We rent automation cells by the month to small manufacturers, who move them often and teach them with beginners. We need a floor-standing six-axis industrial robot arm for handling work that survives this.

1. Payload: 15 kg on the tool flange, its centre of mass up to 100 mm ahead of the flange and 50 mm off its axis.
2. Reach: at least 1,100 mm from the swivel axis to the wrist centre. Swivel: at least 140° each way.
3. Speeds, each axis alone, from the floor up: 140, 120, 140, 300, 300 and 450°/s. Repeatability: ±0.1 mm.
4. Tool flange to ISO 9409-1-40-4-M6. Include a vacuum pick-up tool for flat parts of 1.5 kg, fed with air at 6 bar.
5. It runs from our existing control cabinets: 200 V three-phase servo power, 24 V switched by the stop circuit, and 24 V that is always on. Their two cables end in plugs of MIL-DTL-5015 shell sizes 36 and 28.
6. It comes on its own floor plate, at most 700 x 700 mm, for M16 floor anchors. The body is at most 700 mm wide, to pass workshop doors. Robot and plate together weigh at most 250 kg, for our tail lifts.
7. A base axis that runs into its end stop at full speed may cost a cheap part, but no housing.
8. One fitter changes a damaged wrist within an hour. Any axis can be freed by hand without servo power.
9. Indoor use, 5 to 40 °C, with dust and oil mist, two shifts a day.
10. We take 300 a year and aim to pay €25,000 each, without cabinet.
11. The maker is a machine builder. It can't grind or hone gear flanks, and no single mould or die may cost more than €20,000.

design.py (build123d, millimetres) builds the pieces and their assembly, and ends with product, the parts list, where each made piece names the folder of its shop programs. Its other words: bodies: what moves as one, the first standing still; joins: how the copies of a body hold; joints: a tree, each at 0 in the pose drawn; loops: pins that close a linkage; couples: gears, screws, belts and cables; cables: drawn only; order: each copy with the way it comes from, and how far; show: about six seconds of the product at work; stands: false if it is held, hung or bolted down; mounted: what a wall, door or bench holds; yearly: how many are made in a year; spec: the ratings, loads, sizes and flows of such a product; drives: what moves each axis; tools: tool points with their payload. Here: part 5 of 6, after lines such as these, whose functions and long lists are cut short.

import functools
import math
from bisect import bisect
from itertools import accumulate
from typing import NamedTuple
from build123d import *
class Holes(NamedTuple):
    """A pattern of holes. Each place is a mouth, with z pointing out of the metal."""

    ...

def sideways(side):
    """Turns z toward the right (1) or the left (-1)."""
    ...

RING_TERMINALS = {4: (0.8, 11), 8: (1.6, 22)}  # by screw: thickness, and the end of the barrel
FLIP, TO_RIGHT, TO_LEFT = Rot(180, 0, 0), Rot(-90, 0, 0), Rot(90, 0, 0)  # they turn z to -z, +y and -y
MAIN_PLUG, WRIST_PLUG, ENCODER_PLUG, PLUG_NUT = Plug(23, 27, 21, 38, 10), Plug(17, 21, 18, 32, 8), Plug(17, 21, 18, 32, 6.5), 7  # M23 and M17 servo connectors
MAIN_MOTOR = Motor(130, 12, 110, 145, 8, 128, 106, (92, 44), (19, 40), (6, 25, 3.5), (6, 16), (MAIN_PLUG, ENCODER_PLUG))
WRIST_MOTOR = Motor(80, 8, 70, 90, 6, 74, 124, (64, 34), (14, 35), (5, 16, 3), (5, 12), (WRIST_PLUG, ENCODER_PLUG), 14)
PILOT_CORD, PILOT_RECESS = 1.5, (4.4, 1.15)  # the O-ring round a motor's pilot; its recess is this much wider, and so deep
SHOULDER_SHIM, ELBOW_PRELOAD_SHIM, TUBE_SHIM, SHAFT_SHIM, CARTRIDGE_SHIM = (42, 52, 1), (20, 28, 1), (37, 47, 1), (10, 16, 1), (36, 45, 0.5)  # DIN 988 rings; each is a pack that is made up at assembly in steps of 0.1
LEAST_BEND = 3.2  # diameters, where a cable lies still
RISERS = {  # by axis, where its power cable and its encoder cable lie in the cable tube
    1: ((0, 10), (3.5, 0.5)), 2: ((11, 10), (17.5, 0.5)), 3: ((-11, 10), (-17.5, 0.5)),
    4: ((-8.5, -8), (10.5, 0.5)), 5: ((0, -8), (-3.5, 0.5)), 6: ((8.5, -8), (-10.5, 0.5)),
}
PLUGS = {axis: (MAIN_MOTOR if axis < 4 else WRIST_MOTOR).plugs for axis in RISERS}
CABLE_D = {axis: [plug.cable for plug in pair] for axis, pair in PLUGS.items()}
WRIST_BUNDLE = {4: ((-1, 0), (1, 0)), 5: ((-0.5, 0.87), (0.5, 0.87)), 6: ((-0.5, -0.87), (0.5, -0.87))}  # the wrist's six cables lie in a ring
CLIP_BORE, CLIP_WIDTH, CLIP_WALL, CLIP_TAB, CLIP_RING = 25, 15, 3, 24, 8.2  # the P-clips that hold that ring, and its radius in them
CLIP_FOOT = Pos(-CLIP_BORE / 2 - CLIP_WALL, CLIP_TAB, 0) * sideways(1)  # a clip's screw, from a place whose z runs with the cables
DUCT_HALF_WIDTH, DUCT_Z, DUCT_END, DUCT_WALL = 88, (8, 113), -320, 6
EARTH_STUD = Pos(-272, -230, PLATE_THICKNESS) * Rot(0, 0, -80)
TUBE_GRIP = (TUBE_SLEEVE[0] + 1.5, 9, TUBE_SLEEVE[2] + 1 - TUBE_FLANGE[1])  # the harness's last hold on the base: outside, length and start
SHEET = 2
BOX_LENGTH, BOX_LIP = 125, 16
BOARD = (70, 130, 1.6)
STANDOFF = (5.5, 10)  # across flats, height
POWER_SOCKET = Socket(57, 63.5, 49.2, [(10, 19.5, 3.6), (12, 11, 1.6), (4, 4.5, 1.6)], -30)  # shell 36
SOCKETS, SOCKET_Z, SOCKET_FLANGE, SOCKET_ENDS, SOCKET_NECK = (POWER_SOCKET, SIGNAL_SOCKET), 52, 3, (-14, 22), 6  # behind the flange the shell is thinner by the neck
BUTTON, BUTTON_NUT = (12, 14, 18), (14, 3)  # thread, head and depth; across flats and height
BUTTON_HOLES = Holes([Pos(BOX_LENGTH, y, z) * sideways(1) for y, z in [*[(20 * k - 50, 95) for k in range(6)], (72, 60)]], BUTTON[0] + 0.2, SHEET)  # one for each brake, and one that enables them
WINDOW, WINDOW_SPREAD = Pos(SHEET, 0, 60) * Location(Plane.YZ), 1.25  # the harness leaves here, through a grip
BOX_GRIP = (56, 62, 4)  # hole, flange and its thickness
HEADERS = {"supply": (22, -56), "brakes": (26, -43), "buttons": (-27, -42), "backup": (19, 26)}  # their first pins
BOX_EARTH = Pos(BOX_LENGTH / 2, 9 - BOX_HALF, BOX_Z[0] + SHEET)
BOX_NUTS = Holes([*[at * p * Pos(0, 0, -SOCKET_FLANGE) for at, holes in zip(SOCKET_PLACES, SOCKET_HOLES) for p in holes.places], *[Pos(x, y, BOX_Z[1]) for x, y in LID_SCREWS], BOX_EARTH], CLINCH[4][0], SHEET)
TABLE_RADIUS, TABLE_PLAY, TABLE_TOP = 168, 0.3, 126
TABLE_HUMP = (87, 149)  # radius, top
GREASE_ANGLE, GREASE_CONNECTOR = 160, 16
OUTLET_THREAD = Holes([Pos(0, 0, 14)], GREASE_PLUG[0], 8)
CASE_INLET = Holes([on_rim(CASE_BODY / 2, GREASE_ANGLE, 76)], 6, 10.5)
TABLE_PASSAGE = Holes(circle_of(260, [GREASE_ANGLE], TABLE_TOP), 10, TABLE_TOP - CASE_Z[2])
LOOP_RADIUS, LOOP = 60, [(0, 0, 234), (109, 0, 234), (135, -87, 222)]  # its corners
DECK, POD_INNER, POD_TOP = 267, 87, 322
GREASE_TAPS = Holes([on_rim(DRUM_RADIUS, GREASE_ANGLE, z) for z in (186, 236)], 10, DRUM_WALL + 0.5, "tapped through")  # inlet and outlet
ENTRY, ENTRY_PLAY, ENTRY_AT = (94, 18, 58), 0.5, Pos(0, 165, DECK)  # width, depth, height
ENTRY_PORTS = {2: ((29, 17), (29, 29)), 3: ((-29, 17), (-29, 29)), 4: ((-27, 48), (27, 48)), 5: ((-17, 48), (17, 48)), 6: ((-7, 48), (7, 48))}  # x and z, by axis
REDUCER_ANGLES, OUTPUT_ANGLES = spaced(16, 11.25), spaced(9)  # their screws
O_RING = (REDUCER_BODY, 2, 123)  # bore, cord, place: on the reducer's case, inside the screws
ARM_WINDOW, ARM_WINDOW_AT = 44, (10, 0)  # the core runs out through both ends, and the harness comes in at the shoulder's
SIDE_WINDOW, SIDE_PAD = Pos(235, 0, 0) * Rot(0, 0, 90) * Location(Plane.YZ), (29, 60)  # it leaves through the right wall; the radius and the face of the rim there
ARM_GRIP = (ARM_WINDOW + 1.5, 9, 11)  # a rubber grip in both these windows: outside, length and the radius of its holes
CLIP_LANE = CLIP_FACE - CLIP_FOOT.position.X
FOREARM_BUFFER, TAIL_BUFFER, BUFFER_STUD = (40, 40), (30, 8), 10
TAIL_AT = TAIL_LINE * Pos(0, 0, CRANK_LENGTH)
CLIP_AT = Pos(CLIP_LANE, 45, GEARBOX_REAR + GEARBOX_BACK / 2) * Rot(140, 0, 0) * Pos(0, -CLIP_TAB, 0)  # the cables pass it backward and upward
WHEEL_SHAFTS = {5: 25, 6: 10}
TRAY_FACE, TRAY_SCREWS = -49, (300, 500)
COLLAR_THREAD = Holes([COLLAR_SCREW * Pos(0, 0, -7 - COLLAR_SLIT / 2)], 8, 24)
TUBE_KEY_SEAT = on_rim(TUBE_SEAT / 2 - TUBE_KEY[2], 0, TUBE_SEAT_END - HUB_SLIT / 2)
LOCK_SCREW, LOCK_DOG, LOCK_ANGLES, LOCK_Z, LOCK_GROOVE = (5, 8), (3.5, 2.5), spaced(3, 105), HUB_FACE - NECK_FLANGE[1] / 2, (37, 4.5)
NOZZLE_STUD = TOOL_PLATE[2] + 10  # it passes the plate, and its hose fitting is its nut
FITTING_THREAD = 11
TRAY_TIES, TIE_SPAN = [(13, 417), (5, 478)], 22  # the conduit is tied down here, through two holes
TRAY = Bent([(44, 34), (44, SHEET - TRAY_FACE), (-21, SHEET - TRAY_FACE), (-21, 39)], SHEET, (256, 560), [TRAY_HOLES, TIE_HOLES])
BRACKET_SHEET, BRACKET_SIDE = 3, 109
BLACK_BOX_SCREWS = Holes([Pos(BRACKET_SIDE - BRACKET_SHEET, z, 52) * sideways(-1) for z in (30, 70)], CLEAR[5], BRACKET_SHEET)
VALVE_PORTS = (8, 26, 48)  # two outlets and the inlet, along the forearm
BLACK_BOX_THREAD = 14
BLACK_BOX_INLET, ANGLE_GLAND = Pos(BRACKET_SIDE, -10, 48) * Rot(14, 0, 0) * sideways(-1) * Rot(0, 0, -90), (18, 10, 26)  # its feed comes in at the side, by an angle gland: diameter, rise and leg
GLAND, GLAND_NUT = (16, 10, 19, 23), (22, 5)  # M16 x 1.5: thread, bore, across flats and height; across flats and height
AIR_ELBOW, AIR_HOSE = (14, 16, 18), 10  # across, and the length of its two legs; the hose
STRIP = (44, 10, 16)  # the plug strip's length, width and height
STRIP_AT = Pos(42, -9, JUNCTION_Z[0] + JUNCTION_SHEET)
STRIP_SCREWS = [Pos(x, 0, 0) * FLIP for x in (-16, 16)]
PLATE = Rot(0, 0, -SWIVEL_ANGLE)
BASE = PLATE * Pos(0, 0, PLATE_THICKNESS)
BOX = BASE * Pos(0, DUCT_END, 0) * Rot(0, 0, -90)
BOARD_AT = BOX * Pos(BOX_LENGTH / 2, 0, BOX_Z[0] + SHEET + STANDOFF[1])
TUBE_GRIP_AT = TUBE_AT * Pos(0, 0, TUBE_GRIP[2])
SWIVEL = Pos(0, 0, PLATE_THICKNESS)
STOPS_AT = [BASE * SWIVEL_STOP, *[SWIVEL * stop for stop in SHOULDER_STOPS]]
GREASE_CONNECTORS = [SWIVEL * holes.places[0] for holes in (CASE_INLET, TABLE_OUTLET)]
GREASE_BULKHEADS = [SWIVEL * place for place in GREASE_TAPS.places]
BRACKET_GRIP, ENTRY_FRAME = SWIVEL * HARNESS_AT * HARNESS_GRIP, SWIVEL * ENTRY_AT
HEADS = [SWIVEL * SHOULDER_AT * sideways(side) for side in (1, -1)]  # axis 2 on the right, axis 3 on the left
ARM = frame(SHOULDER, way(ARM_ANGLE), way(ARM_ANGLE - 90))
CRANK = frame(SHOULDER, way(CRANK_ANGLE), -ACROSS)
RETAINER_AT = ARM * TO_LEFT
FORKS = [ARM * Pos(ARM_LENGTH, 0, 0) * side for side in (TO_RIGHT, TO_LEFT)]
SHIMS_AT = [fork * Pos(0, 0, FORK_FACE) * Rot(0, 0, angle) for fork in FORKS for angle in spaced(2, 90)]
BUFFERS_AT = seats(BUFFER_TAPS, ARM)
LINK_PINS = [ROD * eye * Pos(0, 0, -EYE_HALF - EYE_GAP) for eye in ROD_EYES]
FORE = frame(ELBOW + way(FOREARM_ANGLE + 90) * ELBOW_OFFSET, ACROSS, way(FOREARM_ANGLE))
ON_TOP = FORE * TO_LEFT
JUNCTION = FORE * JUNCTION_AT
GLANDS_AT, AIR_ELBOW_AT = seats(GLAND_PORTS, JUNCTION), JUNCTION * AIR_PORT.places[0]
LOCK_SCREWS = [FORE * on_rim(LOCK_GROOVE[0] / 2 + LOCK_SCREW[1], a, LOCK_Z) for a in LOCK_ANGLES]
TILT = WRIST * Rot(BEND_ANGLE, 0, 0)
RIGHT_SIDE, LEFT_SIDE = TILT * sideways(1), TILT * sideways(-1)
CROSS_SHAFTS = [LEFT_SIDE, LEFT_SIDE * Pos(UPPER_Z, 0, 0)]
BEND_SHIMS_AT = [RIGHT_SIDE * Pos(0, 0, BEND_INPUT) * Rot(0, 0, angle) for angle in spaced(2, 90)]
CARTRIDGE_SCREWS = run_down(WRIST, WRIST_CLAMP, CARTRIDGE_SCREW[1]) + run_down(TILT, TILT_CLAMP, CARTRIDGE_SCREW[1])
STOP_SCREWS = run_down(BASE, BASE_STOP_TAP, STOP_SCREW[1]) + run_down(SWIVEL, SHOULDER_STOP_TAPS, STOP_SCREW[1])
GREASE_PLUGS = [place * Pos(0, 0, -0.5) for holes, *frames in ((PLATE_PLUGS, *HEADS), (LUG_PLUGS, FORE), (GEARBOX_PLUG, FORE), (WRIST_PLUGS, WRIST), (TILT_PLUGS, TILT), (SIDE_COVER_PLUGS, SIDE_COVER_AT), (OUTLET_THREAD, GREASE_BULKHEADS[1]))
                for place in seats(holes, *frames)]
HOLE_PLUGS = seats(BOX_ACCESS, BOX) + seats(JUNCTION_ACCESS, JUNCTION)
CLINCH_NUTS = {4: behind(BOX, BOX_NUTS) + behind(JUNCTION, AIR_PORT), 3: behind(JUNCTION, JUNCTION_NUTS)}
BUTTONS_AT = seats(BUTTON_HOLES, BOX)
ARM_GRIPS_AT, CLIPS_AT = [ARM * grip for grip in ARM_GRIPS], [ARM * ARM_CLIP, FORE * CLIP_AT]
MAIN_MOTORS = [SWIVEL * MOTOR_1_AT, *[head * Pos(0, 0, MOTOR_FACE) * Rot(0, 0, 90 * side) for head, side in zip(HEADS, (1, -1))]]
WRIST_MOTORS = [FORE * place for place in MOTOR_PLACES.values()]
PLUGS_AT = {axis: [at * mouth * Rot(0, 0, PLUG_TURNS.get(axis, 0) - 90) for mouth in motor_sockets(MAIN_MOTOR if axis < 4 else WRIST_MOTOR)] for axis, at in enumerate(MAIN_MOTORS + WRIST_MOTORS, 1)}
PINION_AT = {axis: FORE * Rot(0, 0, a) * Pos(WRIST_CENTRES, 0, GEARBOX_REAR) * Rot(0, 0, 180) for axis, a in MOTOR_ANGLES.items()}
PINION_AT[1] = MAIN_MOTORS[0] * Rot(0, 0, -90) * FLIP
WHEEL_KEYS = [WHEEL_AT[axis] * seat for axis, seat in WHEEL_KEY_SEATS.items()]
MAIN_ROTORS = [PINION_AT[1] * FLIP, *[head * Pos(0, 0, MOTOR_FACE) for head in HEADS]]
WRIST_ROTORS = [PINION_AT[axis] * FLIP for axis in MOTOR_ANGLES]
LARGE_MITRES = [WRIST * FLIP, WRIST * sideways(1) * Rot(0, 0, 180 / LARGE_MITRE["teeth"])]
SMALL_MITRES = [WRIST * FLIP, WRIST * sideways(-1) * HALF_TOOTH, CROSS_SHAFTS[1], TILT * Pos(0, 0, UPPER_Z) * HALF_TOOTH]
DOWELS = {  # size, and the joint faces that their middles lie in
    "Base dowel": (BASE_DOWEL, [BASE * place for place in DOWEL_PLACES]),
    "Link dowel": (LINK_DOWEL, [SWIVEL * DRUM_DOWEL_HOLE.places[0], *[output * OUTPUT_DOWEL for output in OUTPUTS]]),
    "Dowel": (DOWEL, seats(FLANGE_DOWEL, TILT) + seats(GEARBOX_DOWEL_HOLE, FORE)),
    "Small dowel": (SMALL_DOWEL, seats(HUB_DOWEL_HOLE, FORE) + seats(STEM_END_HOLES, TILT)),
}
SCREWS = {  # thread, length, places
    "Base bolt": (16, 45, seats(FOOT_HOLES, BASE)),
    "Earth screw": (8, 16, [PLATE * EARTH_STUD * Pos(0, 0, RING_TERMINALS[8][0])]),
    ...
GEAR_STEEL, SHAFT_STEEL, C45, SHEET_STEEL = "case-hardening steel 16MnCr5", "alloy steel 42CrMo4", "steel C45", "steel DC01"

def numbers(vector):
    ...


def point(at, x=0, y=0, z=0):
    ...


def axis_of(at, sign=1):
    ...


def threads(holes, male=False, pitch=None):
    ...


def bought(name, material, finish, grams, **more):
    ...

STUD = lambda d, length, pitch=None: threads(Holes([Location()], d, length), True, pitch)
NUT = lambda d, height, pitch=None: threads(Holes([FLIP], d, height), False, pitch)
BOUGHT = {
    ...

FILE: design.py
    "Forearm buffer": bought("rubber buffer 40 x 40, stud M8 x 10", "rubber", "black rubber", 75, threads=STUD(8, BUFFER_STUD)),
    "Tail buffer": bought("rubber buffer 30 x 8, stud M8 x 10", "rubber", "black rubber", 18, threads=STUD(8, BUFFER_STUD)),
    "Release button": bought("sealed push button 12 mm, momentary, one make contact, 24 V 2 A, IP65", "stainless steel", "steel", 7, threads=STUD(BUTTON[0], 12, 0.75)),
    "Button nut": bought("panel nut M12 x 0.75", "brass", "nickel", 1.5, threads=NUT(BUTTON[0], BUTTON_NUT[1], 0.75)),
    "Plug strip": bought("terminal strip with four keyed plugs, 60 V 6 A", "PA6", "grey plastic", 14, threads=threads(Holes(STRIP_SCREWS, 3, 7))),
    "Main key": bought("parallel key DIN6885 A 6 x 6 x 25, steel C45", C45, "steel", 6.7),
    "Wrist key": bought("parallel key DIN6885 A 5 x 5 x 16, steel C45", C45, "steel", 2.9),
    "Wheel key": bought("parallel key DIN6885 A 3 x 3 x 6, steel C45", C45, "steel", 0.4),
    "Tube key": bought("parallel key DIN6885 A 4 x 4 x 20, steel C45", C45, "steel", 2.4),
    "Clamp collar": bought("one-piece clamp collar 45 x 73 x 19, for an M8 screw", "steel", "blackened steel", 350, threads=threads(COLLAR_THREAD)),
    "Tube seal": bought("rotary shaft seal 50 x 62 x 7, type A, nbr", "rubber", "black rubber", 17),
    "Link seal": bought("rotary shaft seal 30 x 40 x 4, nbr", "rubber", "black rubber", 4),
    "Nose seal": bought("rotary shaft seal 50 x 68 x 8, type A, nbr", "rubber", "black rubber", 30),
    "Elbow seal": bought("rotary shaft seal 38 x 55 x 7, type A, nbr", "rubber", "black rubber", 17),
    "End cap": bought("sealing end cap 26 x 4, nbr", "rubber", "black rubber", 4),
    "O-ring": {"bought": f"ORING {O_RING[0]}x{O_RING[1]}"},
    "Main motor O-ring": {"bought": f"ORING {MAIN_MOTOR.pilot}x{PILOT_CORD}"},
    "Wrist motor O-ring": {"bought": f"ORING {WRIST_MOTOR.pilot}x{PILOT_CORD}"},
    "Grease plug": {"bought": "ISO4026 M6x6"},
    "Cartridge screw": {"bought": "ISO4026 M5x10"},
    "Stop screw": {"bought": "ISO4026 M6x10"},
    "Lock screw": bought("set screw with dog point, ISO 4028 M5 x 8", "steel", "blackened steel", 0.8, threads=STUD(LOCK_SCREW[0], LOCK_SCREW[1] - LOCK_DOG[1])),
    "End washer": bought("large washer 5.3 x 18 x 1.5, hardened", "steel", "blackened steel", 2.7),
    "Clinch nut": {"bought": "CLINCH M4"},
    "Small clinch nut": {"bought": "CLINCH M3"},
    "Hole plug": bought("barbed blanking plug for a 10 mm hole", "rubber", "black rubber", 0.3),
    "Cable grip": bought("split rubber cable grip for a 44 mm bore and six cables", "rubber", "black rubber", 14),
    "Earth terminal": bought("crimp ring terminal M4, 1.5 to 2.5 mm2", "copper", "nickel", 0.6),
    "Earth lug": bought("crimp ring terminal M8, 16 mm2", "copper", "nickel", 5),
    "Spacer sleeve": bought("spacer sleeve 10 x 13 x 33, ground", "steel", "steel", 13.7),
    "Mitre spacer": bought("spacer ring 10 x 13 x 3, ground", "steel", "steel", 1.2),
    "Cross spacer": bought("spacer ring 22 x 25.8 x 3, ground", "steel", "steel", 3.3),
    **{name: bought("shim ring DIN 988 {} x {} x {}".format(*size), "steel", "steel", grams)
       for name, size, grams in (("Shoulder shim", SHOULDER_SHIM, 5.7), ("Preload shim", ELBOW_PRELOAD_SHIM, 2.3), ("Tube shim", TUBE_SHIM, 5.1), ("Shaft shim", SHAFT_SHIM, 0.9), ("Cartridge shim", CARTRIDGE_SHIM, 2.2))},
    "Circlip": bought("bore circlip DIN 472 26 x 1.2, groove 27.2 x 1.3", "spring steel", "blackened steel", 1.6, flexible=True),
    "Nose circlip": bought("bore circlip DIN 472 68 x 2.5, groove 71 x 2.65", "spring steel", "blackened steel", 19, flexible=True),
    "Tube circlip": bought("shaft circlip DIN 471 25 x 1.2, groove 23.9 x 1.3", "spring steel", "blackened steel", 1.9, flexible=True),
    "Pin circlip": bought("shaft circlip DIN 471 25 x 1.2, groove 23.9 x 1.3", "spring steel", "blackened steel", 1.9, flexible=True),
    "Shaft circlip": bought("shaft circlip DIN 471 10 x 1, groove 9.6 x 1.1", "spring steel", "blackened steel", 0.4, flexible=True),
    "Idler circlip": bought("shaft circlip DIN 471 8 x 0.8, groove 7.6 x 0.9", "spring steel", "blackened steel", 0.2, flexible=True),
    "Spacer ring": bought("spacer ring 20 x 30 x 5, hardened and ground", "steel", "steel", 15),
    "Grease nipple": bought("grease nipple M6, DIN 71412 A, straight", "zinc steel", "zinc steel", 3.1, threads=STUD(6, 5.5)),
    "Grease connector": bought("push-in fitting M6, for a 6 mm grease tube, straight", "brass", "nickel", 8, threads=STUD(6, 5)),
    "Grease bulkhead": bought("wall fitting M10 for a 6 mm grease tube, with grease nipple and cap", "brass", "black rubber", 22, threads=STUD(10, GREASE_CONNECTOR - 1)),
    "Grease outlet": bought("wall fitting M10 for a 6 mm grease tube, open bore 4, female M6", "brass", "nickel", 16, threads=STUD(10, GREASE_CONNECTOR - 1) + threads(OUTLET_THREAD)),
    "Standoff": bought("hexagon standoff M3 x 10, female-female, 5.5 across flats, brass", "brass", "brass", 1.8, threads=threads(Holes([Pos(0, 0, STANDOFF[1])], 3, STANDOFF[1]))),
    "Base socket": bought("circular connector, shell 36, square flange, keyed, 500 V, 10 crimp contacts of 46 A and 16 of 13 A, rear release", "aluminium", "#4d5140 paint", 190),
    "Signal socket": bought("circular connector, shell 28, square flange, keyed, 37 crimp contacts of 13 A, rear release", "aluminium", "#4d5140 paint", 110),
    "Set screw": {"bought": "ISO4026 M5x6"},
    "Valve block": bought("vacuum manifold with two ejectors and four solenoid valves 24 V 1 W, 6 bar in, 85 % vacuum", "aluminium", "#d9d6cc paint", 750),
    "Terminal box": bought("sloping enclosure 235 x 90 x 62 with terminal strip", "ABS", "#141414 plastic", 420, threads=threads(Holes([place * Pos(0, 0, -BRACKET_SHEET) for place in BLACK_BOX_SCREWS.places], 5, BLACK_BOX_THREAD))
                           + threads(Holes([BLACK_BOX_INLET], GLAND[0], 10), False, 1.5)),
    "Nozzle": bought("suction cup holder M10, brass", "brass", "brass", 88, threads=STUD(10, NOZZLE_STUD)),
    "Suction cup": bought("suction cup 40 mm, nbr", "rubber", "black rubber", 2.6),
    "Hose fitting": bought("push-in pneumatic fitting, M10 female, 8 mm tube, straight, 10 bar", "brass", "nickel", 18, threads=NUT(10, FITTING_THREAD)),
    **{name: {"bought": f"ISO4762 M{d}x{length}"} for name, (d, length, _) in SCREWS.items()},
    **{name: {"bought": f"ISO2338 {d}x{length}"} for name, ((d, length), _) in DOWELS.items()},
}
for bright in ("Base bolt", "Earth screw", "Ring screw", "Blanking screw", "Drum screw", "Tail lock screw", "Wrist motor screw", "Terminal box screw"):
    BOUGHT[bright]["finish"] = "zinc steel"


def copies(name, *which):
    """The copies of a piece by their numbers; all of a kind of screw, if none are given."""
    return [f"{name}-{k}" for k in which or range(1, len(SCREWS[name][2]) + 1)]


def batch(name, number, size):
    return copies(name, *range((number - 1) * size + 1, number * size + 1))


def motor_case(size, number):
    return [f"{size} motor {part}-{number}" for part in ("frame", "stator", "brake", "encoder")]


def plug_pair(axis):
    return [f"Main power plug-{axis}" if axis < 4 else f"Wrist power plug-{axis - 3}", f"Encoder plug-{axis}"]


def both_rings(name, number=1):
    return [f"{name} {part} ring-{number}" for part in ("inner", "outer")]


BOX_PRESSED = [*batch("Clinch nut", 1, len(BOX_NUTS.places)), *batch("Hole plug", 1, 4), "Box grip-1"]
JUNCTION_PRESSED = [f"Clinch nut-{len(CLINCH_NUTS[4])}", *copies("Small clinch nut", 1, 2), *copies("Hole plug", 5, 6)]
BODIES = {
    "base": ["Floor plate-1", "Base-1"],
    "swivel": ["Swivel body-1", "Turntable-1", "Swivel reducer case-1", "Tube seal-1", "Dome cover-1", *motor_case("Main", 1), *motor_case("Main", 2), *motor_case("Main", 3),
               "Harness bracket-1", "Box grip-2", "Entry frame-1", *plug_pair(1), *plug_pair(2), *plug_pair(3),
               *copies("Shoulder reducer case", 1, 2), *copies("Motor plate", 1, 2), *copies("O-ring", 1, 2), *copies("Main motor O-ring", 1, 2, 3), *batch("Grease plug", 1, 4),
               *copies("Grease connector", 1, 2), "Grease bulkhead-1", "Grease outlet-1", "Grease plug-14", *copies("Shoulder stop", 1, 2), *copies("Shoulder buffer", 1, 2), *copies("Stop screw", 2, 3), "Link dowel-1",
               *[c for name in ("Case screw", "Table screw", "Dome screw", "Bracket screw", "Entry screw", "Blanking screw", "Drum screw", "Main motor screw", "Plate screw") for c in copies(name)]],
    "centre gear": ["Centre gear-1", "Swivel reducer input-1", *copies("Centre gear screw")],
    "swivel rotor": ["Main motor rotor-1", "Main key-1", "Swivel pinion-1", "Set screw-1"],
    "shoulder rotor": ["Main motor rotor-2", "Main key-2", "Shoulder reducer input gear-1", "Draw screw-1"],
    "elbow rotor": ["Main motor rotor-3", "Main key-3", "Shoulder reducer input gear-2", "Draw screw-2"],
    "lower arm": ["Lower arm-1", "Shoulder reducer output-1", "Shoulder bearing outer ring-1", "Shoulder shim-1", "Bearing retainer-1", *copies("Retainer screw, thread lock"),
                  "Elbow pin-1", *copies("Elbow cap", 1, 2), *copies("Preload shim", 1, 2), *batch("Elbow shim", 1, 4), *copies("Elbow bearing inner ring", 1, 2),
                  *copies("Cable grip", 1, 2), "Clip pillar-1", "Cable clip-1", "Clip screw-1", "Forearm buffer-1", "Tail buffer-1", "Link dowel-2", *batch("Output screw", 1, len(OUTPUT_ANGLES)), *copies("Elbow screw"), *copies("Elbow pin screw")],
    "crank": ["Crank-1", "Shoulder reducer output-2", "Shoulder pin-1", "Shoulder bearing inner ring-1", "Pin circlip-1", "Link pin-1", "Spacer ring-1", "Link bearing inner ring-1", "Crank pin screw-1", "Link dowel-3", *batch("Output screw", 2, len(OUTPUT_ANGLES))],
    "link rod": ["Link rod-1", *copies("Link cap", 1, 2), *copies("Link seal", 1, 2), *copies("Link bearing outer ring", 1, 2), *copies("Link cap screw")],
    "forearm": ["Elbow housing-1", "Forearm-1", "Tail pin-1", "Tail washer-1", "Spacer ring-2", "Link bearing inner ring-2", *copies("Elbow bearing outer ring", 1, 2), *copies("Elbow seal", 1, 2), "End cap-1", "Grease nipple-1",
                *motor_case("Wrist", 1), *motor_case("Wrist", 2), *motor_case("Wrist", 3), *copies("Wrist motor O-ring", 1, 2, 3), "Wrist reducer housing-1", "Rear bearing outer ring-1", "Nose bearing outer ring-1", "Nose circlip-1", "Nose seal-1",
                "Conduit tray-1", "Valve bracket-1", "Valve block-1", "Terminal box-1", "Junction box-1", "Junction box lid-1", "Plug strip-1", "Junction lining-1",
                *JUNCTION_PRESSED, *copies("Cable gland", 1, 2), *copies("Gland nut", 1, 2), "Air elbow-1", "Angle gland-1", "Cable clip-2", "Clip screw-2", *plug_pair(4), *plug_pair(5), *plug_pair(6), *copies("Grease plug", 5, 6, 7), "Dowel-2",
                *[c for name in ("Tail pin screw", "Tail lock screw", "Wrist motor screw", "Forearm screw", "Sleeve screw", "Tray screw", "Valve screw", "Terminal box screw", "Junction screw", "Junction lid screw", "Strip screw") for c in copies(name)]],
    "roll rotor": ["Wrist motor rotor-1", "Wrist key-1", "Roll pinion-1", "Set screw-2", "End washer-1", "Roll pinion screw-1"],
    "bend rotor": ["Wrist motor rotor-2", "Wrist key-2", "Bend pinion-1", "Set screw-3", "End washer-2", "Bend pinion screw-1"],
    "flange rotor": ["Wrist motor rotor-3", "Wrist key-3", "Flange pinion-1", "Set screw-4"],
    "roll wheel": ["Roll wheel-1", "Wrist reducer input-1", *copies("Roll wheel screw")],
    "wrist": ["Wrist body-1", "Wrist hub-1", "Outer tube-1", "Tube key-1", "Roll hub-1", "Clamp collar-1", "Collar screw-1", *copies("Tube shim", 1, 2), "Cartridge shim-1", *copies("Wrist reducer output", 1, 2), "Hub bearing outer ring-1", "Nose bearing inner ring-1", "Tube bearing outer ring-1", "Cheek bearing inner ring-1",
              *copies("Grease plug", 8, 9), *batch("Lock screw", 1, len(LOCK_SCREWS)), "Small dowel-1", "Cross spacer-1", "Cartridge screw-1", "Bearing cartridge-1", "Circlip-1", *copies("Cross bearing outer ring", 1, 2), *copies("Roll hub screw"), *copies("Wrist hub screw"), *copies("Barrel screw")],
    "middle tube": ["Middle tube-1", "Bend wheel-1", "Large mitre gear-1", "Tube bearing inner ring-1", "Hub bearing inner ring-1", *copies("Nest bearing outer ring", 1, 2), "Large mitre screw-1", "Wheel key-1", *copies("Tube circlip", 1, 2)],
    "central shaft": ["Central shaft-1", "Flange wheel-1", "Small mitre gear-1", "Rear bearing inner ring-1", *copies("Nest bearing inner ring", 1, 2), "Spacer sleeve-1", "Mitre spacer-1", "Small mitre screw-1", "Wheel key-2", "Shaft shim-1", "Shaft circlip-1"],
    "bend shaft": ["Bend shaft-1", *copies("Bend shim", 1, 2), "Large mitre gear-2", "Large mitre screw-2", "Wrist reducer input-2", *copies("Bend shaft screw")],
    "tilt": ["Tilt housing-1", "Wrist reducer housing-2", "Bend cover-1", "Side cover-1", "Cheek bearing outer ring-1", "Bearing cartridge-2", "Cartridge shim-2", "Cartridge screw-2", "Circlip-2", *copies("Cross bearing outer ring", 3, 4),
             "Cross spacer-2", *copies("Grease plug", 10, 11, 12, 13), "Idler pin-1", "Idler bearing inner ring-1", "Idler circlip-1", "Flange reducer housing-1", *copies("Bend cover screw"), *copies("Side cover screw"), *copies("Nose screw")],
    "first cross shaft": ["Cross shaft-1", "Small mitre gear-2", "Side gear-1", *copies("Cross bearing inner ring", 1, 2), "Small mitre screw-2"],
    "idler": ["Idler gear-1", "Idler bearing outer ring-1"],
    "second cross shaft": ["Cross shaft-2", "Small mitre gear-3", "Side gear-2", *copies("Cross bearing inner ring", 3, 4), "Small mitre screw-3"],
    "flange shaft": ["Flange shaft-1", "Small mitre gear-4", "Small mitre screw-4", "Flange reducer input-1", *copies("Flange shaft screw")],
    "flange": ["Tool flange-1", "Flange reducer output-1", "Dowel-1", "Tool stem-1", "Tool plate-1", *copies("Small dowel", 2, 3), *copies("Nozzle", 1, 2), *copies("Suction cup", 1, 2), *copies("Hose fitting", 1, 2),
               *copies("Flange screw"), *copies("Stem screw"), *copies("Tool plate screw")],
}
PRESSED = {  # each piece, and what is pressed into or onto it
    "Floor plate-1": copies("Base dowel", 1, 2),
    "Stop block-1": ["Stop buffer-1"],
    **{f"Shoulder stop-{k}": [f"Shoulder buffer-{k}"] for k in (1, 2)},
    "Connector box-1": BOX_PRESSED,
    "Junction box-1": JUNCTION_PRESSED,
    "Cable tube-1": [*copies("Cable sleeve", 1, 2), "Tube grip-1"],
    "Lower arm-1": copies("Cable grip", 1, 2),
    "Turntable-1": ["Tube seal-1", "Link dowel-1"],
    "Harness bracket-1": ["Box grip-2"],
    "Shoulder pin-1": ["Crank-1", "Shoulder bearing inner ring-1"],
    **{f"Shoulder reducer output-{k}": [f"Link dowel-{k + 1}"] for k in (1, 2)},
    "Link rod-1": copies("Link seal", 1, 2),
    "Elbow housing-1": [*copies("Elbow bearing outer ring", 1, 2), *copies("Elbow seal", 1, 2), "Rear bearing outer ring-1", "End cap-1", "Dowel-2"],
    "Forearm-1": ["Nose bearing outer ring-1", "Nose seal-1"],
    "Roll hub-1": ["Hub bearing outer ring-1"],
    "Outer tube-1": ["Wrist hub-1"],
    "Wrist hub-1": ["Small dowel-1"],
    "Middle tube-1": ["Tube bearing inner ring-1", "Nest bearing outer ring-1"],
    "Central shaft-1": ["Small mitre gear-1", "Nest bearing inner ring-2"],
    "Bend shaft-1": ["Large mitre gear-2"],
    "Cross shaft-1": BODIES["first cross shaft"][1:-1],
    "Cross shaft-2": BODIES["second cross shaft"][1:-1],
    "Tilt housing-1": ["Cheek bearing outer ring-1", "Idler pin-1"],
    "Idler pin-1": ["Idler bearing inner ring-1"],
    "Idler gear-1": ["Idler bearing outer ring-1"],
    "Flange shaft-1": ["Small mitre gear-4"],
    "Tool flange-1": ["Dowel-1"],
    "Tool stem-1": copies("Small dowel", 2, 3),
    **{f"Nozzle-{k}": [f"Suction cup-{k}"] for k in (1, 2)},
}
GLUED = {"Connector box lid-1": "Box lining-1", "Junction box lid-1": "Junction lining-1"}


def hinge(name, on, at, moves=None, sweep=None, **more):
    return {"name": name, "type": "hinge", "on": on, "moves": moves or name, "at": point(at), "axis": axis_of(at), **({"range": sweep} if sweep else {}), **more}


def couple(follows, drive, ratio, follower, driver, **more):
    return {"follows": follows, "drive": drive, "ratio": ratio, "between": [follower, driver], **more}


def drive(joint, motor, number, rated, peak, speed, **more):
    return {"joint": joint, "by": [f"{motor} motor stator-{number}", f"{motor} motor rotor-{number}"], "rated": rated, "peak": peak, "speed": speed, "brake": True, **more}


def put(what, at=None, travel=0, sign=1):
    """A step of the assembly: what comes in from the z side of a place."""
    return {"put": [what] if isinstance(what, str) else what, **({"from": axis_of(at, sign), "travel": travel} if at else {})}


def screw_in(name, number=1, size=None, travel=None):
    _, length, places = SCREWS[name]
    size = size or len(places)
    return put(batch(name, number, size), places[(number - 1) * size], travel or length + 5)


def screw_in_from_aside(name, lift, aside):
    """Screws under an overhang come in from the side, and then go down their holes."""
    return [{"put": [copy], "path": [numbers(Plane(at).z_dir * lift), numbers(aside(at))]} for copy, at in zip(copies(name), SCREWS[name][2])]


def group(name, *steps):
    return {"group": name, "steps": list(steps)}


def motor_steps(size, number, at, gear, *fastening):
    """A motor gets its O-ring, key and gear on the bench, and is then screwed to its place."""
    name, rotor = f"{size} motor {number}", (MAIN_ROTORS if size == "Main" else WRIST_ROTORS)[number - 1]
    steps = [put([*motor_case(size, number), f"{size} motor rotor-{number}"]), put(f"{size} motor O-ring-{number}", rotor, 50, -1), put(f"{size} key-{number}", rotor * sideways(1), 10), put(gear, rotor, 45, -1)]
    return [group(name, *steps, *fastening), put(f"@{name}", at, 80), screw_in(f"{size} motor screw", number, 4)]


def plug_steps(axis):
    """A plug comes along its motor, from behind, and then goes onto its socket."""
    return [{"put": [copy], "path": [numbers(Plane(at).z_dir * (PLUG_NUT + 2)), numbers(Plane((MAIN_MOTORS + WRIST_MOTORS)[axis - 1]).z_dir * 90)]} for copy, at in zip(plug_pair(axis), PLUGS_AT[axis])]


def pinion_steps(axis, number, screw=None):
    drawn = [put(f"End washer-{number - 1}", PINION_AT[axis], 5), screw_in(screw)] if screw else []
    return [*drawn, put(f"Set screw-{number}", PINION_AT[axis] * TO_RIGHT, 12)]


def wheel_steps(axis, *names):
    number = list(WHEEL_SHAFTS).index(axis) + 1
    return [put(f"Wheel key-{number}", WHEEL_KEYS[number - 1], 8), *[put(name, FORE, 45, -1) for name in names]]


def stop_steps(number, pin, buffer, side):
    at = STOPS_AT[number - 1]
    return [put(pin, at, 110, side), put(f"Stop screw-{number}", STOP_SCREWS[number - 1], 15), put(buffer, at, 25)]


def mitre_steps(size, number):
    at = (LARGE_MITRES if size == "Large" else SMALL_MITRES)[number - 1]
    return [put(f"{size} mitre gear-{number}", at, 30, -1), put(f"{size} mitre screw-{number}", at * TO_RIGHT, 20)]


def cross_shaft_steps(number):
    at, name = CROSS_SHAFTS[number - 1], f"cross shaft {number}"
    return [group(name, put(f"Bearing cartridge-{number}"), put(both_rings("Cross bearing", 2 * number - 1), at, 30), put(f"Cross shaft-{number}", at, 45), put(f"Cross spacer-{number}", at, 30),
                  put(both_rings("Cross bearing", 2 * number), at, 30), put(f"Circlip-{number}", at, 20), *mitre_steps("Small", number + 1), put(f"Side gear-{number}", at, 15), put(f"Cartridge shim-{number}", at, 30, -1)),
            put(f"@{name}", at, 55), put(f"Cartridge screw-{number}", CARTRIDGE_SCREWS[number - 1], 30)]


def one_by_one(name, places, travel, *which):
    return [put(f"{name}-{k}", places[k - 1], travel) for k in which or range(1, len(places) + 1)]


def with_nuts(name, nut, places, travel):
    return [step for k, at in enumerate(places, 1) for step in (put(f"{name}-{k}", at, travel), put(f"{nut}-{k}", at, travel, -1))]


def unit(name, number, *parts):
    return [f"{name} {part}-{number}" for part in parts]


WAVE_PARTS = ("housing", "output", "input")
ORDER = [
    put("Floor plate-1"), put(copies("Base dowel", 1, 2), BASE, 20),
    group("pedestal",
          put("Base-1"), *stop_steps(1, "Stop block-1", "Stop buffer-1", 1), screw_in("Ring screw", 1, 1), screw_in("Ring screw", 2, 1),
          group("turret",
                put("Turntable-1"), put("Tube seal-1", SWIVEL, 40, -1), put("Link dowel-1", SWIVEL, 15), put("Grease connector-2", SWIVEL, 10),
                put("Harness bracket-1", SWIVEL, 20), screw_in("Bracket screw"), put("Box grip-2", BRACKET_GRIP, 15),
                group("swivel reducer", put(unit("Swivel reducer", 1, "case", "carrier", "input")), put("Grease connector-1", GREASE_CONNECTORS[0], 10), put("Centre gear-1", SWIVEL, 10), screw_in("Centre gear screw")),
                put("@swivel reducer", SWIVEL, 40, -1), screw_in("Case screw"), put("Swivel body-1", SWIVEL, 60), screw_in("Table screw"),
                put("Grease bulkhead-1", GREASE_BULKHEADS[0], 20), put("Grease outlet-1", GREASE_BULKHEADS[1], 20), *one_by_one("Grease plug", GREASE_PLUGS, 10, 14), screw_in("Drum screw")),
          put("@turret", BASE, 90), screw_in("Carrier screw"), put("Cable tube-1", BASE, 160, -1), screw_in("Tube screw"), put("Tube grip-1", BASE, 45, -1), put("Cable sleeve-1", BASE, 30, -1), put("Cable sleeve-2", BASE, 30)),
    put("@pedestal", BASE, 30), *screw_in_from_aside("Base bolt", 50, lambda at: Vector(at.position.X, at.position.Y)), put("Earth lug-1", BASE, 8), screw_in("Earth screw"),
    group("connector box",
          put("Connector box-1"), *one_by_one("Clinch nut", CLINCH_NUTS[4][:-1], 5), put("Earth terminal-1", BOX, 8), screw_in("Bonding screw"), put(copies("Standoff", 1, 2, 3, 4), BOX, 15), screw_in("Standoff screw"),
          {"put": ["Brake board-1"], "path": [[0, 0, 5], numbers(Plane(BOX).y_dir * 160)]}, screw_in("Board screw"), *with_nuts("Release button", "Button nut", BUTTONS_AT, 20),
          put(["Base socket-1", "Signal socket-1"], BOX * sideways(1), 20), screw_in("Socket screw"), put("Box grip-1", BOX * sideways(-1), 15)),
    put("@connector box", BOX * sideways(1), 20), screw_in("Box screw"), *one_by_one("Hole plug", HOLE_PLUGS[:4], 8),
    group("box lid", put("Connector box lid-1"), put("Box lining-1", BOX, 110, -1)), put("@box lid", BOX, 110), screw_in("Lid screw"),
    *motor_steps("Main", 1, SWIVEL, "Swivel pinion-1", *pinion_steps(1, 1)), *plug_steps(1), put("Entry frame-1", SWIVEL, 60), screw_in("Entry screw", travel=70),
    put("Dome cover-1", SWIVEL, 60), *screw_in_from_aside("Dome screw", 85, lambda at: Vector(0, -400, 0)), screw_in("Blanking screw"),

    group("lower arm",
          put("Lower arm-1"), put("Cable grip-1", ARM_GRIPS_AT[0], 30, -1), put("Cable grip-2", ARM_GRIPS_AT[1], 30), put("Clip pillar-1", CLIPS_AT[0] * CLIP_FOOT, 15), put("Cable clip-1", CLIPS_AT[0] * CLIP_FOOT, 10), screw_in("Clip screw", 1, 1),
          put("Forearm buffer-1", BUFFERS_AT[0], 15), put("Tail buffer-1", BUFFERS_AT[1], 15), put("Shoulder shim-1", RETAINER_AT, 30),
          group("crank and rod",
                put("Link rod-1"), *[step for k, pin in enumerate(LINK_PINS, 1) for step in (put(both_rings("Link bearing", k), pin, 25), put(f"Link seal-{k}", pin, 10, -1), put(f"Spacer ring-{k}", pin, 10, -1))],
                group("crank", put("Crank-1"), put("Shoulder pin-1", CRANK, 55), put("Bearing retainer-1", CRANK, 35, -1), put(both_rings("Shoulder bearing"), CRANK, 30, -1), put("Pin circlip-1", CRANK, 5, -1)),
                put("Link pin-1", LINK_PINS[0], 60), put("@crank", CRANK, 35), screw_in("Crank pin screw"), put("Link cap-1", LINK_PINS[0], 10), screw_in("Link cap screw", 1, 4)),
          put("@crank and rod", CRANK, 60), screw_in("Retainer screw, thread lock", travel=45)),
    put("@lower arm", TO_LEFT, 260), *[step for k in (1, 2) for step in stop_steps(k + 1, f"Shoulder stop-{k}", f"Shoulder buffer-{k}", -1)],
    *[step for k, head in enumerate(HEADS, 1) for step in (
        group(f"shoulder reducer {k}", put(unit("Shoulder reducer", k, "output", "case")), put(f"Link dowel-{k + 1}", head, 12, -1)), put(f"@shoulder reducer {k}", head, 95), screw_in("Output screw", k, len(OUTPUT_ANGLES)),
        group(f"motor plate {k}", put(f"Motor plate-{k}"), put(f"O-ring-{k}", head, 30, -1), *one_by_one("Grease plug", GREASE_PLUGS, 10, 2 * k - 1, 2 * k)),
        put(f"@motor plate {k}", head, 50), screw_in("Plate screw", k, len(REDUCER_ANGLES)),
        *motor_steps("Main", k + 1, head, f"Shoulder reducer input gear-{k}", screw_in("Draw screw", k, 1)), *plug_steps(k + 1))],
    group("upper arm",
          put("Elbow housing-1"), put("Dowel-2", FORE, 10), *one_by_one("Grease plug", GREASE_PLUGS, 10, 5, 6, 7), put("Cable clip-2", CLIPS_AT[1] * CLIP_FOOT, 10), screw_in("Clip screw", 2, 1),
          group("forearm",
                put("Forearm-1"), put(both_rings("Nose bearing"), FORE, 35), put("Nose circlip-1", FORE, 25), put("Nose seal-1", FORE, 15),
                group("roll drive", put(unit("Wrist reducer", 1, *WAVE_PARTS)), put("Roll wheel-1", FORE, 10, -1), screw_in("Roll wheel screw"),
                      group("roll hub", put("Roll hub-1"), put(both_rings("Hub bearing"), FORE, 15, -1)), put("@roll hub", FORE, 10), screw_in("Roll hub screw"), put("Clamp collar-1", FORE, 25)),
                put("@roll drive", FORE, 70, -1), screw_in("Sleeve screw"),
                group("outer tube", put("Outer tube-1"), put("Wrist hub-1", FORE, 55), *one_by_one("Lock screw", LOCK_SCREWS, 35), put("Small dowel-1", FORE, 10), put("Tube key-1", FORE * TUBE_KEY_SEAT, 8)),
                put("@outer tube", FORE, 520), screw_in("Collar screw", travel=75), put("Tube shim-1", FORE, 10),
                group("inner shafts", put("Central shaft-1"), put(both_rings("Nest bearing", 2), FORE, 20), put("Mitre spacer-1", FORE, 15), *mitre_steps("Small", 1),
                      group("middle tube", put("Middle tube-1"), put(both_rings("Tube bearing"), FORE, 40), put("Tube shim-2", FORE, 15), *mitre_steps("Large", 1)), put("@middle tube", FORE, 720, -1)),
                put("@inner shafts", FORE, 690), put("Tube circlip-2", FORE, 45, -1), *wheel_steps(5, "Bend wheel-1", "Tube circlip-1"),
                put(both_rings("Nest bearing", 1), FORE, 70, -1), put("Spacer sleeve-1", FORE, 65, -1), *wheel_steps(6, "Flange wheel-1", "Shaft shim-1", "Shaft circlip-1"),
                put("Wrist body-1", FORE, 100), *screw_in_from_aside("Wrist hub screw", 22, lambda at: Plane(at).x_dir * 100), *one_by_one("Grease plug", GREASE_PLUGS, 10, 8, 9), put("Tilt housing-1", TILT * TO_LEFT, 120),
                group("bend drive", put(unit("Wrist reducer", 2, *WAVE_PARTS)), put("Bend shaft-1", RIGHT_SIDE, 75), *mitre_steps("Large", 2)),
                put("@bend drive", RIGHT_SIDE, 40), screw_in("Barrel screw"), *one_by_one("Bend shim", [shim * TO_RIGHT for shim in BEND_SHIMS_AT], 25), screw_in("Bend shaft screw"),
                put("Bend cover-1", RIGHT_SIDE, 45), screw_in("Bend cover screw"), put(both_rings("Cheek bearing"), LEFT_SIDE, 30), *cross_shaft_steps(1),
                group("flange drive", put(unit("Flange reducer", 1, *WAVE_PARTS)), put("Flange shaft-1", TILT, 10, -1), screw_in("Flange shaft screw"), *mitre_steps("Small", 4)),
                put("@flange drive", TILT, 55), screw_in("Nose screw"), *cross_shaft_steps(2), put("Idler pin-1", LEFT_SIDE, 17),
                group("idler", put("Idler gear-1"), put(both_rings("Idler bearing"), LEFT_SIDE, 10)), put("@idler", LEFT_SIDE, 12), put("Idler circlip-1", LEFT_SIDE, 5),
                put("Side cover-1", LEFT_SIDE, 15), screw_in("Side cover screw"), *one_by_one("Grease plug", GREASE_PLUGS, 10, 10, 11, 12, 13),
                put("Tool flange-1", TILT, 10), screw_in("Flange screw"), put("Conduit tray-1", ON_TOP, 20), screw_in("Tray screw")),
          put("@forearm", FORE, 150), *screw_in_from_aside("Forearm screw", 30, lambda at: Plane(at).x_dir * 250), put(both_rings("Rear bearing"), FORE, 15, -1), put("End cap-1", FORE, 10, -1), put("Grease nipple-1", FORE, 10, -1),
          *motor_steps("Wrist", 1, WRIST_MOTORS[0], "Roll pinion-1", *pinion_steps(4, 2, "Roll pinion screw")),
          *motor_steps("Wrist", 2, WRIST_MOTORS[1], "Bend pinion-1", *pinion_steps(5, 3, "Bend pinion screw")),
          *motor_steps("Wrist", 3, WRIST_MOTORS[2], "Flange pinion-1", *pinion_steps(6, 4)), *plug_steps(4), *plug_steps(5), *plug_steps(6),
          *[step for k, fork in enumerate(FORKS, 1) for step in (put(both_rings("Elbow bearing", k), fork, 30), put(f"Elbow seal-{k}", fork, 10))],
          group("junction box", put("Junction box-1"), put(JUNCTION_PRESSED[0], CLINCH_NUTS[4][-1], 5), *one_by_one("Small clinch nut", CLINCH_NUTS[3], 5), put("Air elbow-1", AIR_ELBOW_AT, 10)),
          put("@junction box", JUNCTION * sideways(1), 10), screw_in("Junction screw"), *one_by_one("Hole plug", HOLE_PLUGS, 8, 5, 6), *with_nuts("Cable gland", "Gland nut", GLANDS_AT, 10),
          put("Plug strip-1", JUNCTION * TO_LEFT, 50), screw_in("Strip screw"),
          group("junction lid", put("Junction box lid-1"), put("Junction lining-1", JUNCTION, 60, -1)), put("@junction lid", JUNCTION, 60), screw_in("Junction lid screw")),
    put("@upper arm", ON_TOP, 220), put("Elbow pin-1", FORKS[0], 180),
    *[step for k, fork in enumerate(FORKS, 1) for step in (put(f"Preload shim-{k}", fork, 15), put(f"Elbow cap-{k}", fork, 45), screw_in("Elbow pin screw", k, 1, 40))],
    *[step for k in (1, 2) for step in (*one_by_one("Elbow shim", [shim * TO_RIGHT for shim in SHIMS_AT], 35, 2 * k - 1, 2 * k), screw_in("Elbow screw", k, 6))],
    put("Tail pin-1", LINK_PINS[1], 90), put("Tail washer-1", FORE * TAIL_AT, 70), screw_in("Tail pin screw"), screw_in("Tail lock screw"), put("Link cap-2", LINK_PINS[1], 10), screw_in("Link cap screw", 2, 4),
    group("valve bracket", put("Valve bracket-1"), put("Terminal box-1", ON_TOP * sideways(1), 10), screw_in("Terminal box screw"), put("Angle gland-1", ON_TOP * BLACK_BOX_INLET, 15)),
    put("@valve bracket", ON_TOP, 130), put("Valve block-1", ON_TOP, 20), screw_in("Valve screw"),
    put("Dowel-1", TILT, 10), put("Tool stem-1", TILT, 15), screw_in("Stem screw", travel=80), put(copies("Small dowel", 2, 3), TILT, 10),
    group("tool plate", put("Tool plate-1"), put(copies("Nozzle", 1, 2), TILT, 25), put(copies("Hose fitting", 1, 2), TILT, 15, -1), put(copies("Suction cup", 1, 2), TILT, 10)),
    put("@tool plate", TILT, 35), screw_in("Tool plate screw"),
]

SOCKET_REAR, STRIP_TOP = BOX_LENGTH + SOCKET_ENDS[0], STRIP_AT.position.Z + STRIP[2] - 1
UNDER_DOME = {  # by axis, for each cable: how far past the bracket it turns up, and its next corner
    1: ((66,), (58, -26, -8, 232)), 2: ((54, 53, -24), (42, 53, -36)), 3: ((54, -53, -18), (43, -51, -31)),
    4: ((33, -27, -50), (43, 27, -40)), 5: ((33, -17, -50), (43, 17, -40)), 6: ((33, -7, -50), (43, 7, -40)),
}
ELBOW_SLACK, ELBOW_FREE = (CLIP_LANE, 197, 29), 56  # the corner that the harness rounds as it passes the elbow; this near the axis it goes with neither link
FAN_AT = CLIP_AT * Pos(0, 0, 50) * Rot(100, 0, 0) * Pos(0, 0, 42)  # behind the clip it turns down, and here the six cables part
FAN = {4: ((30, 44), (50, 24)), 5: ((26, 16), (22, 24)), 6: ((33, 64), (42, 36))}  # how far on each one turns inward, and how far ahead of its plug it turns back
SUPPLY_HOSE = [(-67, -125, VALVE_PORTS[2]), (-107, -118, 50), (-167, -85, 28), (-196, -55, -21), (-190, -35, -75), (-146, -24, -126), (-74, -19, -145), (0, -19, -151), (75, -19, -160), (139, -4, -171), (195, 60, -168), (212, 130, -148), (196, 186, -131)]
VACUUM_HOSE = [(-103, -128, 44), (-117, -115, 99), (-84, -112, 143), (-27, -112, 147), (16, -108, 187)]
CONDUIT_D, EARTH = 29, "#e0b818 plastic"
CONDUIT_Y = TRAY_FACE - SHEET - CONDUIT_D / 2  # where it lies on its tray
CONDUIT = [(37, -100, 251), (24, -76, 336), *[(x, CONDUIT_Y, z) for x, z in TRAY_TIES], (1, -68, 584), (-12, -68, 628), (-40, -60, 668), (-74, -50, 680)]
CONDUIT_LOOP = [(-100, -22, -4), (-122, -46, 40), (-135, -66, 92), (-136, -60, 140), (-121, -44, 170)]


def run(body, at, *points, bend=0):
    return [(body, (at * Pos(p)).position, bend) for p in points]


def drawn(d, finish, stops):
    apart = [stop for stop, before in zip(stops, [None, *stops]) if not before or (stop[1] - before[1]).length > 0.5]
    return {"d": d, "finish": finish, "through": [[body, numbers(spot), numbers(heading.normalized())] for body, spot, heading in apart]}


def cable(d, finish, *runs):
    """A cable that hangs through runs of points; at each it heads from the point before to the point after."""
    stops = sum(runs, [])
    ways = [(b[1] - a[1]).normalized() for a, b in zip(stops, stops[1:])]
    return drawn(d, finish, [(body, spot, before + after) for (body, spot, _), before, after in zip(stops, [Vector(), *ways], [*ways, Vector()])])


def course(d, *runs):
    """The way of a cable that is laid straight from corner to corner; each corner is rounded to its run's bend, or to the least that the cable bears."""
    stops = sum(runs, [])
    ways = [(b[1] - a[1]).normalized() for a, b in zip(stops, stops[1:])]
    laid_out = [(*stops[0][:2], ways[0])]
    for (body, corner, bend), before, after in zip(stops[1:], ways, ways[1:]):
        angle, radius = math.radians(before.get_angle(after)), bend or LEAST_BEND * d
        if angle < 0.03:
            laid_out.append((body, corner, after))
            continue
        inward, steps = (after - before * before.dot(after)).normalized(), math.ceil(angle / math.radians(30.1))
        centre = corner - before * radius * math.tan(angle / 2) + inward * radius
        for turned in [angle * k / steps for k in range(steps + 1)]:
            laid_out.append((body, centre + (before * math.sin(turned) - inward * math.cos(turned)) * radius, before * math.cos(turned) + inward * math.sin(turned)))
    return [*laid_out, (*stops[-1][:2], ways[-1])]


def lead(d, finish, *runs):
    return drawn(d, finish, course(d, *runs))


def strand(start, end, *corners):
    """The way of one cable in a bundle whose middle is laid through corners. Both ends are (body, a place with z ahead, the cable's spot across it), and the bundle twists from one to the other."""
    middle = course(0, run(*start[:2], (0, 0, 0)), *corners, run(*end[:2], (0, 0, 0)))
    lengths = [0, *accumulate((b[1] - a[1]).length for a, b in zip(middle, middle[1:]))]
    planes = [Plane(start[1])]
    for _, spot, heading in middle[1:]:
        planes.append(Plane(spot, planes[-1].x_dir - heading * planes[-1].x_dir.dot(heading), heading))
    twist = planes[-1].x_dir.get_signed_angle(Plane(end[1]).x_dir, planes[-1].z_dir)

    def across(length):
        share = (1 - math.cos(math.pi * length / lengths[-1])) / 2
        return (Vector(start[2]) * (1 - share) + Vector(end[2]) * share).rotate(Axis.Z, twist * share)

    return [(body, plane.from_local_coords(across(s)), plane.from_local_coords(across(s + 0.5) - across(s - 0.5) + Vector(0, 0, 1)) - spot) for (body, spot, _), plane, s in zip(middle, planes, lengths)]


def plug(body, mouth, straight=14):
    return run(body, mouth, (0, 0, straight), (0, 0, 0))


def band(body, at, radius):
    """A white cable tie about z of a place."""
    return cable(3, "white plastic", run(body, at, *[Vector(radius, 0).rotate(Axis.Z, 45 * n) for n in range(9)]))


def strap(body, at, points, k, d=CONDUIT_D):
    along = Vector(points[min(k + 1, len(points) - 1)]) - Vector(points[max(k - 1, 0)])
    return band(body, at * Location(Plane(points[k], z_dir=along)), d / 2 + 1.5)


def tie(x, z):
    """A white tie over the conduit and through its tray."""
    over = [Vector(x, CONDUIT_Y, z) + Vector(CONDUIT_D / 2 + 1.5, 0).rotate(Axis.Z, -45 * n) for n in range(5)]
    half = lambda side: [(x, TRAY_FACE + 4, z), (x + side * (TIE_SPAN / 2 - 2), TRAY_FACE + 3, z), (x + side * TIE_SPAN / 2, TRAY_FACE - SHEET, z)]
    return cable(3, "white plastic", run("forearm", FORE, *half(1), *over, *half(-1)[::-1]))


def round_tray(z, *over):
    """A white tie round the tray, and over what lies on it."""
    (right, right_end), (_, top), (left, _), (_, left_end) = TRAY.corners
    corners = [(11, -top + 7), (right - 3, -right_end + 1.5), (right + 1.5, -right_end), (right + 1.5, -top - 1.5), *over, (left - 1.5, -top - 1.5), (left - 1.5, -left_end + 1.5), (left + 3, -left_end + 1), (0, -top + 7), (11, -top + 7)]
    return lead(3, "white plastic", run("forearm", FORE, *[(x, y, z) for x, y in corners], bend=1))


def riser(axis, k):
    """From its socket through the box's grip, under the base's floor and up to the grip in the cable tube; k is 0 for power and 1 for the encoder."""
    x, y = RISERS[axis][k]
    pin, (across, height) = (SOCKETS[k].y + 0.94 * x, SOCKET_Z - 0.6 * y), (WINDOW_SPREAD * x, WINDOW.position.Z - WINDOW_SPREAD * y)
    return course(CABLE_D[axis][k], run("base", BOX, (SOCKET_REAR, *pin), (SOCKET_REAR - 16, *pin), (28, across, height), (SHEET, across, height)),
                  run("base", BASE, (across, DUCT_END + 30, height), (x, -85, 15 - y), (x, y, 15 - y)), run("base", TUBE_GRIP_AT, (x, y, TUBE_GRIP[1])))


def swivel_loop(axis, k):
    """The free length that takes axis 1's turn."""
    spot = Vector(RISERS[axis][k])
    return strand(("base", TUBE_GRIP_AT * Pos(0, 0, TUBE_GRIP[1]), spot), ("swivel", BRACKET_GRIP * Pos(0, 0, BOX_GRIP[2]) * FLIP, spot * WINDOW_SPREAD),
                  run("swivel", SWIVEL, *LOOP, bend=LOOP_RADIUS), run("swivel", BRACKET_GRIP, (0, 0, 93), bend=LOOP_RADIUS))


def into_plug(axis, k, ahead):
    shell = PLUGS[axis][k]
    return plug("swivel" if axis < 4 else "forearm", PLUGS_AT[axis][k] * Pos(shell.leg, 0, shell.rise) * sideways(1), ahead)


def entry_port(axis, k):
    x, z = ENTRY_PORTS[axis][k]
    return ENTRY_FRAME * Pos(x, ENTRY[1] / 2, z) * TO_RIGHT


def under_dome(axis, k):
    """From the bracket to motor 1, or up through the hatch and past that motor to the entry frame."""
    on, *corner = UNDER_DOME[axis][k]
    start = run("swivel", BRACKET_GRIP * FLIP * Pos(Vector(RISERS[axis][k]) * WINDOW_SPREAD), (0, 0, -BOX_GRIP[2]), (0, 0, on))
    if axis == 1:
        return course(CABLE_D[1][k], start, run("swivel", SWIVEL, *[corner] * k), into_plug(1, k, 26 - 8 * k))
    level = DECK + ENTRY_PORTS[axis][k][1]
    beside = run("swivel", SWIVEL, (corner[0], 112, level)) + run("swivel", entry_port(axis, k), (0, 0, -32)) if axis < 4 else []
    return course(CABLE_D[axis][k], start, run("swivel", SWIVEL, (*corner, level)), beside, run("swivel", entry_port(axis, k), (0, 0, 0)))


def to_main_motor(axis, k):
    """The cables of motors 2 and 3 rise in front of their column."""
    side, front = 1 if axis == 2 else -1, k == (axis == 2)  # whether its plug is the front one
    return course(CABLE_D[axis][k], run("swivel", entry_port(axis, k), (0, 0, 0), (0, 0, 52 + 18 * front), bend=48), run("swivel", SWIVEL, (side * 150, 228 + 14 * front, 424 + 14 * k), bend=60), into_plug(axis, k, 74 + 6 * k))


def to_wrist_motor(axis, k):
    """In a loop to the lower arm, through it and out of its side, past the elbow, and under the motors to its plug."""
    d, spot, (on, ahead) = CABLE_D[axis][k], Vector(WRIST_BUNDLE[axis][k]), FAN[axis][k]
    gripped, clipped, fan = spot * ARM_GRIP[2], spot * CLIP_RING, FORE * FAN_AT * Pos(spot * CLIP_RING)
    holds = [*[("lower arm", grip, gripped) for grip in ARM_GRIPS_AT], ("lower arm", CLIPS_AT[0], clipped), ("forearm", CLIPS_AT[1], clipped), ("forearm", FORE * FAN_AT, clipped)]
    corners = [
        run("lower arm", ARM * SIDE_WINDOW, (0, 0, ARM_WINDOW_AT[0]), bend=39),
        run("lower arm", ARM * SIDE_WINDOW, (0, 0, CLIP_LANE), bend=55),
        run("lower arm", CLIPS_AT[0], (0, 0, 28), bend=100) + run("lower arm", FORE, ELBOW_SLACK, bend=140) + run("forearm", CLIPS_AT[1], (0, 0, -30), bend=100),
        run("forearm", FORE * FAN_AT, (0, 0, -42), bend=35),
    ]
    from_elbow = lambda at: math.hypot(*tuple(Plane(FORKS[0]).to_local_coords(at))[:2])
    last = into_plug(axis, k, ahead)
    between = run("forearm", FORE * Pos((FORE.inverse() * Pos(last[0][1])).position), (0, 88 + 9 * k, 0)) if axis == 6 else []  # up between motors 4 and 5
    return [*course(d, run("swivel", entry_port(axis, k), (0, 0, 0), (0, 0, 132 + 9 * spot.Y), bend=90), run("lower arm", ARM_GRIPS_AT[0] * Pos(gripped), (0, 0, -116 - 9 * spot.Y), (0, 0, 0), bend=90)),
            *[stop for start, end, way_round in zip(holds, holds[1:], corners) for stop in strand(start, end, way_round) if from_elbow(stop[1]) > ELBOW_FREE],
            *course(d, run("forearm", fan, (0, 0, 0), (0, 0, on)), between, last)]


def motor_cable(axis, k):
    onward = to_wrist_motor(axis, k) if axis > 3 else to_main_motor(axis, k) if axis > 1 else []
    return drawn(CABLE_D[axis][k], BLACK_CABLE, riser(axis, k) + swivel_loop(axis, k) + under_dome(axis, k) + onward)


def to_header(start, header, shift, reach=16):
    """From the back of a socket or a button, down onto one of the board's headers."""
    x, y, z = (BOX.inverse() * BOARD_AT * Pos(*HEADERS[header], BOARD[2] + 8) * Pos(*shift, 0)).position
    return run("base", BOX, start, *[(start[0] - reach, *start[1:])] * (abs(start[1] - y) > 1), (x, y, start[2]), (x, y, z))


def to_strip(k, *points):
    """The cores of a cable, from its gland to one of the strip's plugs."""
    x, y = STRIP_AT.position.X + (k - 1.5) * (STRIP[0] / 4 - 1), STRIP_AT.position.Y
    return lead(3, BLACK_CABLE, run("forearm", JUNCTION, *points, (x, y, points[-1][2]), (x, y, STRIP_TOP)))


# Rails, all from the controller's cabinet through the two sockets, whose shells differ so that their plugs can't be swapped:
#   servo power, 200 V three-phase, one amplifier a motor: 9 A rated and 27 A peak for axes 1 to 3 (4 x 1.5 mm2 and a brake pair, 10 mm), 2.6 A and 8 A for axes 4 to 6 (4 x 0.75 mm2 and a brake pair, 8 mm)
#   RUN, 24 V 3.3 A: it opens all six brakes through the brake board (0.8 A for a main motor, 0.3 A for a wrist motor); the cabinet switches it on the plus side, by two monitored contactors in series
#   AUX, 24 V 3.3 A at most: it is never switched and has the cabinet's battery behind it; it feeds the release buttons only
#   encoders, 5 V, 0.1 A each: a screened 6.5 mm cable to each motor, with a pair for data, one for supply, one for the board's backup cell and one for the thermal switch
# Base socket: nine main phases and earth on its ten 46 A contacts; nine wrist phases, RUN, AUX and their return on twelve of its sixteen 13 A contacts.
# Signal socket: six contacts for each encoder cable and one for the screens. Each of the twelve cables runs unbroken from its socket to its motor.
# The stop button is on the cabinet: it opens the servo contactors and RUN. A brake's coil has its other end on the return, so a core that chafes to earth blows a fuse and closes the brakes.
# To free an axis without drive power, the arm is slung, and the enabling button and that axis's button on the back of the connector box are pressed together.
# Each cable is made up and tested on the bench, with its motor's plug and with crimped contacts at the other end. It is drawn in by that slim end, and its contacts latch into the socket from behind.
# The grips, the sleeves and the entry frame are split, and close round the harness once it lies in place.
# Axis 1 winds it round the drum: the 0.45 to 0.6 m between the tube's grip and the bracket's take 160 degrees each way, and the cables are torsion cables for 360 degrees a metre.
# At the elbow 0.28 m hang free between the arm's clip and the gearbox's, and bend to 80 mm radius at the least.
# Each power cable has its earth core; the floor plate and the connector box have an earth screw of their own. The cabinet fuses the servo power, the board the brakes.
# The user's two grey lines hang unplugged from the junction box, which holds no more than 24 V. One brings 24 V to the terminal box and on to the valves (0.2 A).
# The other brings air at 6 bar past the box to the manifold, whose two ejectors draw on the cups through the white and the red hose. The cups hold 140 N at 0.6 bar, for parts of 1.5 kg; the robot's flange takes 15 kg.
# The joints' ranges are the bare robot's: the user's hoses to the tool follow only about half a turn of roll and flange
BLACK_CABLE, GREY_CABLE, WHITE_HOSE, RED_HOSE = "black rubber", "#55505a plastic", "white plastic", "#b01c1c plastic"
CABLES = [
    *[motor_cable(axis, k) for axis in RISERS for k in (0, 1)],
    lead(4, "grey plastic", to_header((SOCKET_REAR, POWER_SOCKET.y - 20, SOCKET_Z + 8), "supply", (-4, 0), 8)),
    lead(5, "grey plastic", to_header((SOCKET_REAR, HEADERS["brakes"][1] + 2.5, SOCKET_Z + 18), "brakes", (0, 2.5))),  # the six brake pairs, to their power cables
    lead(3, "grey plastic", to_header((SOCKET_REAR, HEADERS["backup"][1], SOCKET_Z + 12), "backup", (1, 0))),
    *[lead(3, "grey plastic", to_header(tuple((place * Pos(0, 0, -BUTTON[2])).position), "buttons", (0, 5 * k + 1))) for k, place in enumerate(BUTTON_HOLES.places)],
    lead(2.4, EARTH, run("base", BOX, (SOCKET_REAR, POWER_SOCKET.y - 21, SOCKET_Z - 4), (SOCKET_REAR - 8, POWER_SOCKET.y - 21, SOCKET_Z - 4)), run("base", BOX * BOX_EARTH, (34, 0, 22), (26, 0, 2), (RING_TERMINALS[4][1], 0, 2))),
    cable(9, EARTH, run("base", PLATE * EARTH_STUD, (RING_TERMINALS[8][1], 0, 4.5), (RING_TERMINALS[8][1] + 24, 0, 4.5)), run("base", PLATE, (-266, -322, 29.5), (-266, -362, 14), (-258, -404, 4.5), (-236, -450, 4.5))),
    lead(6, "clear", run("swivel", GREASE_CONNECTORS[0], (0, 0, GREASE_CONNECTOR)), run("swivel", SWIVEL * TABLE_PASSAGE.places[0], *[(0, 0, holes.places[0].position.Z - TABLE_TOP) for holes in (CASE_INLET, GREASE_TAPS)]),
         run("swivel", GREASE_BULKHEADS[0], (0, 0, -GREASE_CONNECTOR))),  # grease tubes
    lead(6, "clear", run("swivel", GREASE_CONNECTORS[1], (0, 0, GREASE_CONNECTOR), (0, 0, GREASE_TAPS.places[1].position.Z - TABLE_HUMP[1])), run("swivel", GREASE_BULKHEADS[1], (0, 0, -40), (0, 0, -GREASE_CONNECTOR))),
    cable(CONDUIT_D, "black plastic", run("forearm", FORE, *CONDUIT), run("tilt", TILT, *CONDUIT_LOOP)),
    *[strap("forearm", FORE, CONDUIT, k) for k in (0, 4, 5)],
    round_tray(CONDUIT[1][2], *[tuple(Vector(CONDUIT[1][:2]) + Vector(CONDUIT_D / 2 + 2, 0).rotate(Axis.Z, -a))[:2] for a in range(0, 150, 28)]), round_tray(316),
    *[tie(x, z) for x, z in TRAY_TIES],
    *[strap("tilt", TILT, CONDUIT_LOOP, k) for k in (0, 2, 4)],
    cable(AIR_HOSE, WHITE_HOSE, run("forearm", FORE, *SUPPLY_HOSE), plug("forearm", AIR_ELBOW_AT * Pos(0, 0, AIR_ELBOW[1]))),
    strap("forearm", FORE, SUPPLY_HOSE, 2, AIR_HOSE),
    *[cable(8, finish, run("forearm", FORE, (-67, -125, port), *[(x - k, y, z + k * (n - 1.5) / 1.5 * (n < 4)) for n, (x, y, z) in enumerate(VACUUM_HOSE)], (37 - k / 2, -102, 251)))
      for k, port, finish in ((0, VALVE_PORTS[1], WHITE_HOSE), (8, VALVE_PORTS[0], RED_HOSE))],
    cable(18, WHITE_HOSE, run("forearm", FORE, *[(x - 4, y, z + 2) for x, y, z in VACUUM_HOSE[1:4]])),  # a spiral wrap round both
    cable(8, BLACK_CABLE, run("forearm", ON_TOP, (BRACKET_SIDE + 30, 140, 50), (BRACKET_SIDE + 22, 166, 54), (76, 200, 76), (46, 232, 92), (37, 251, 96))),
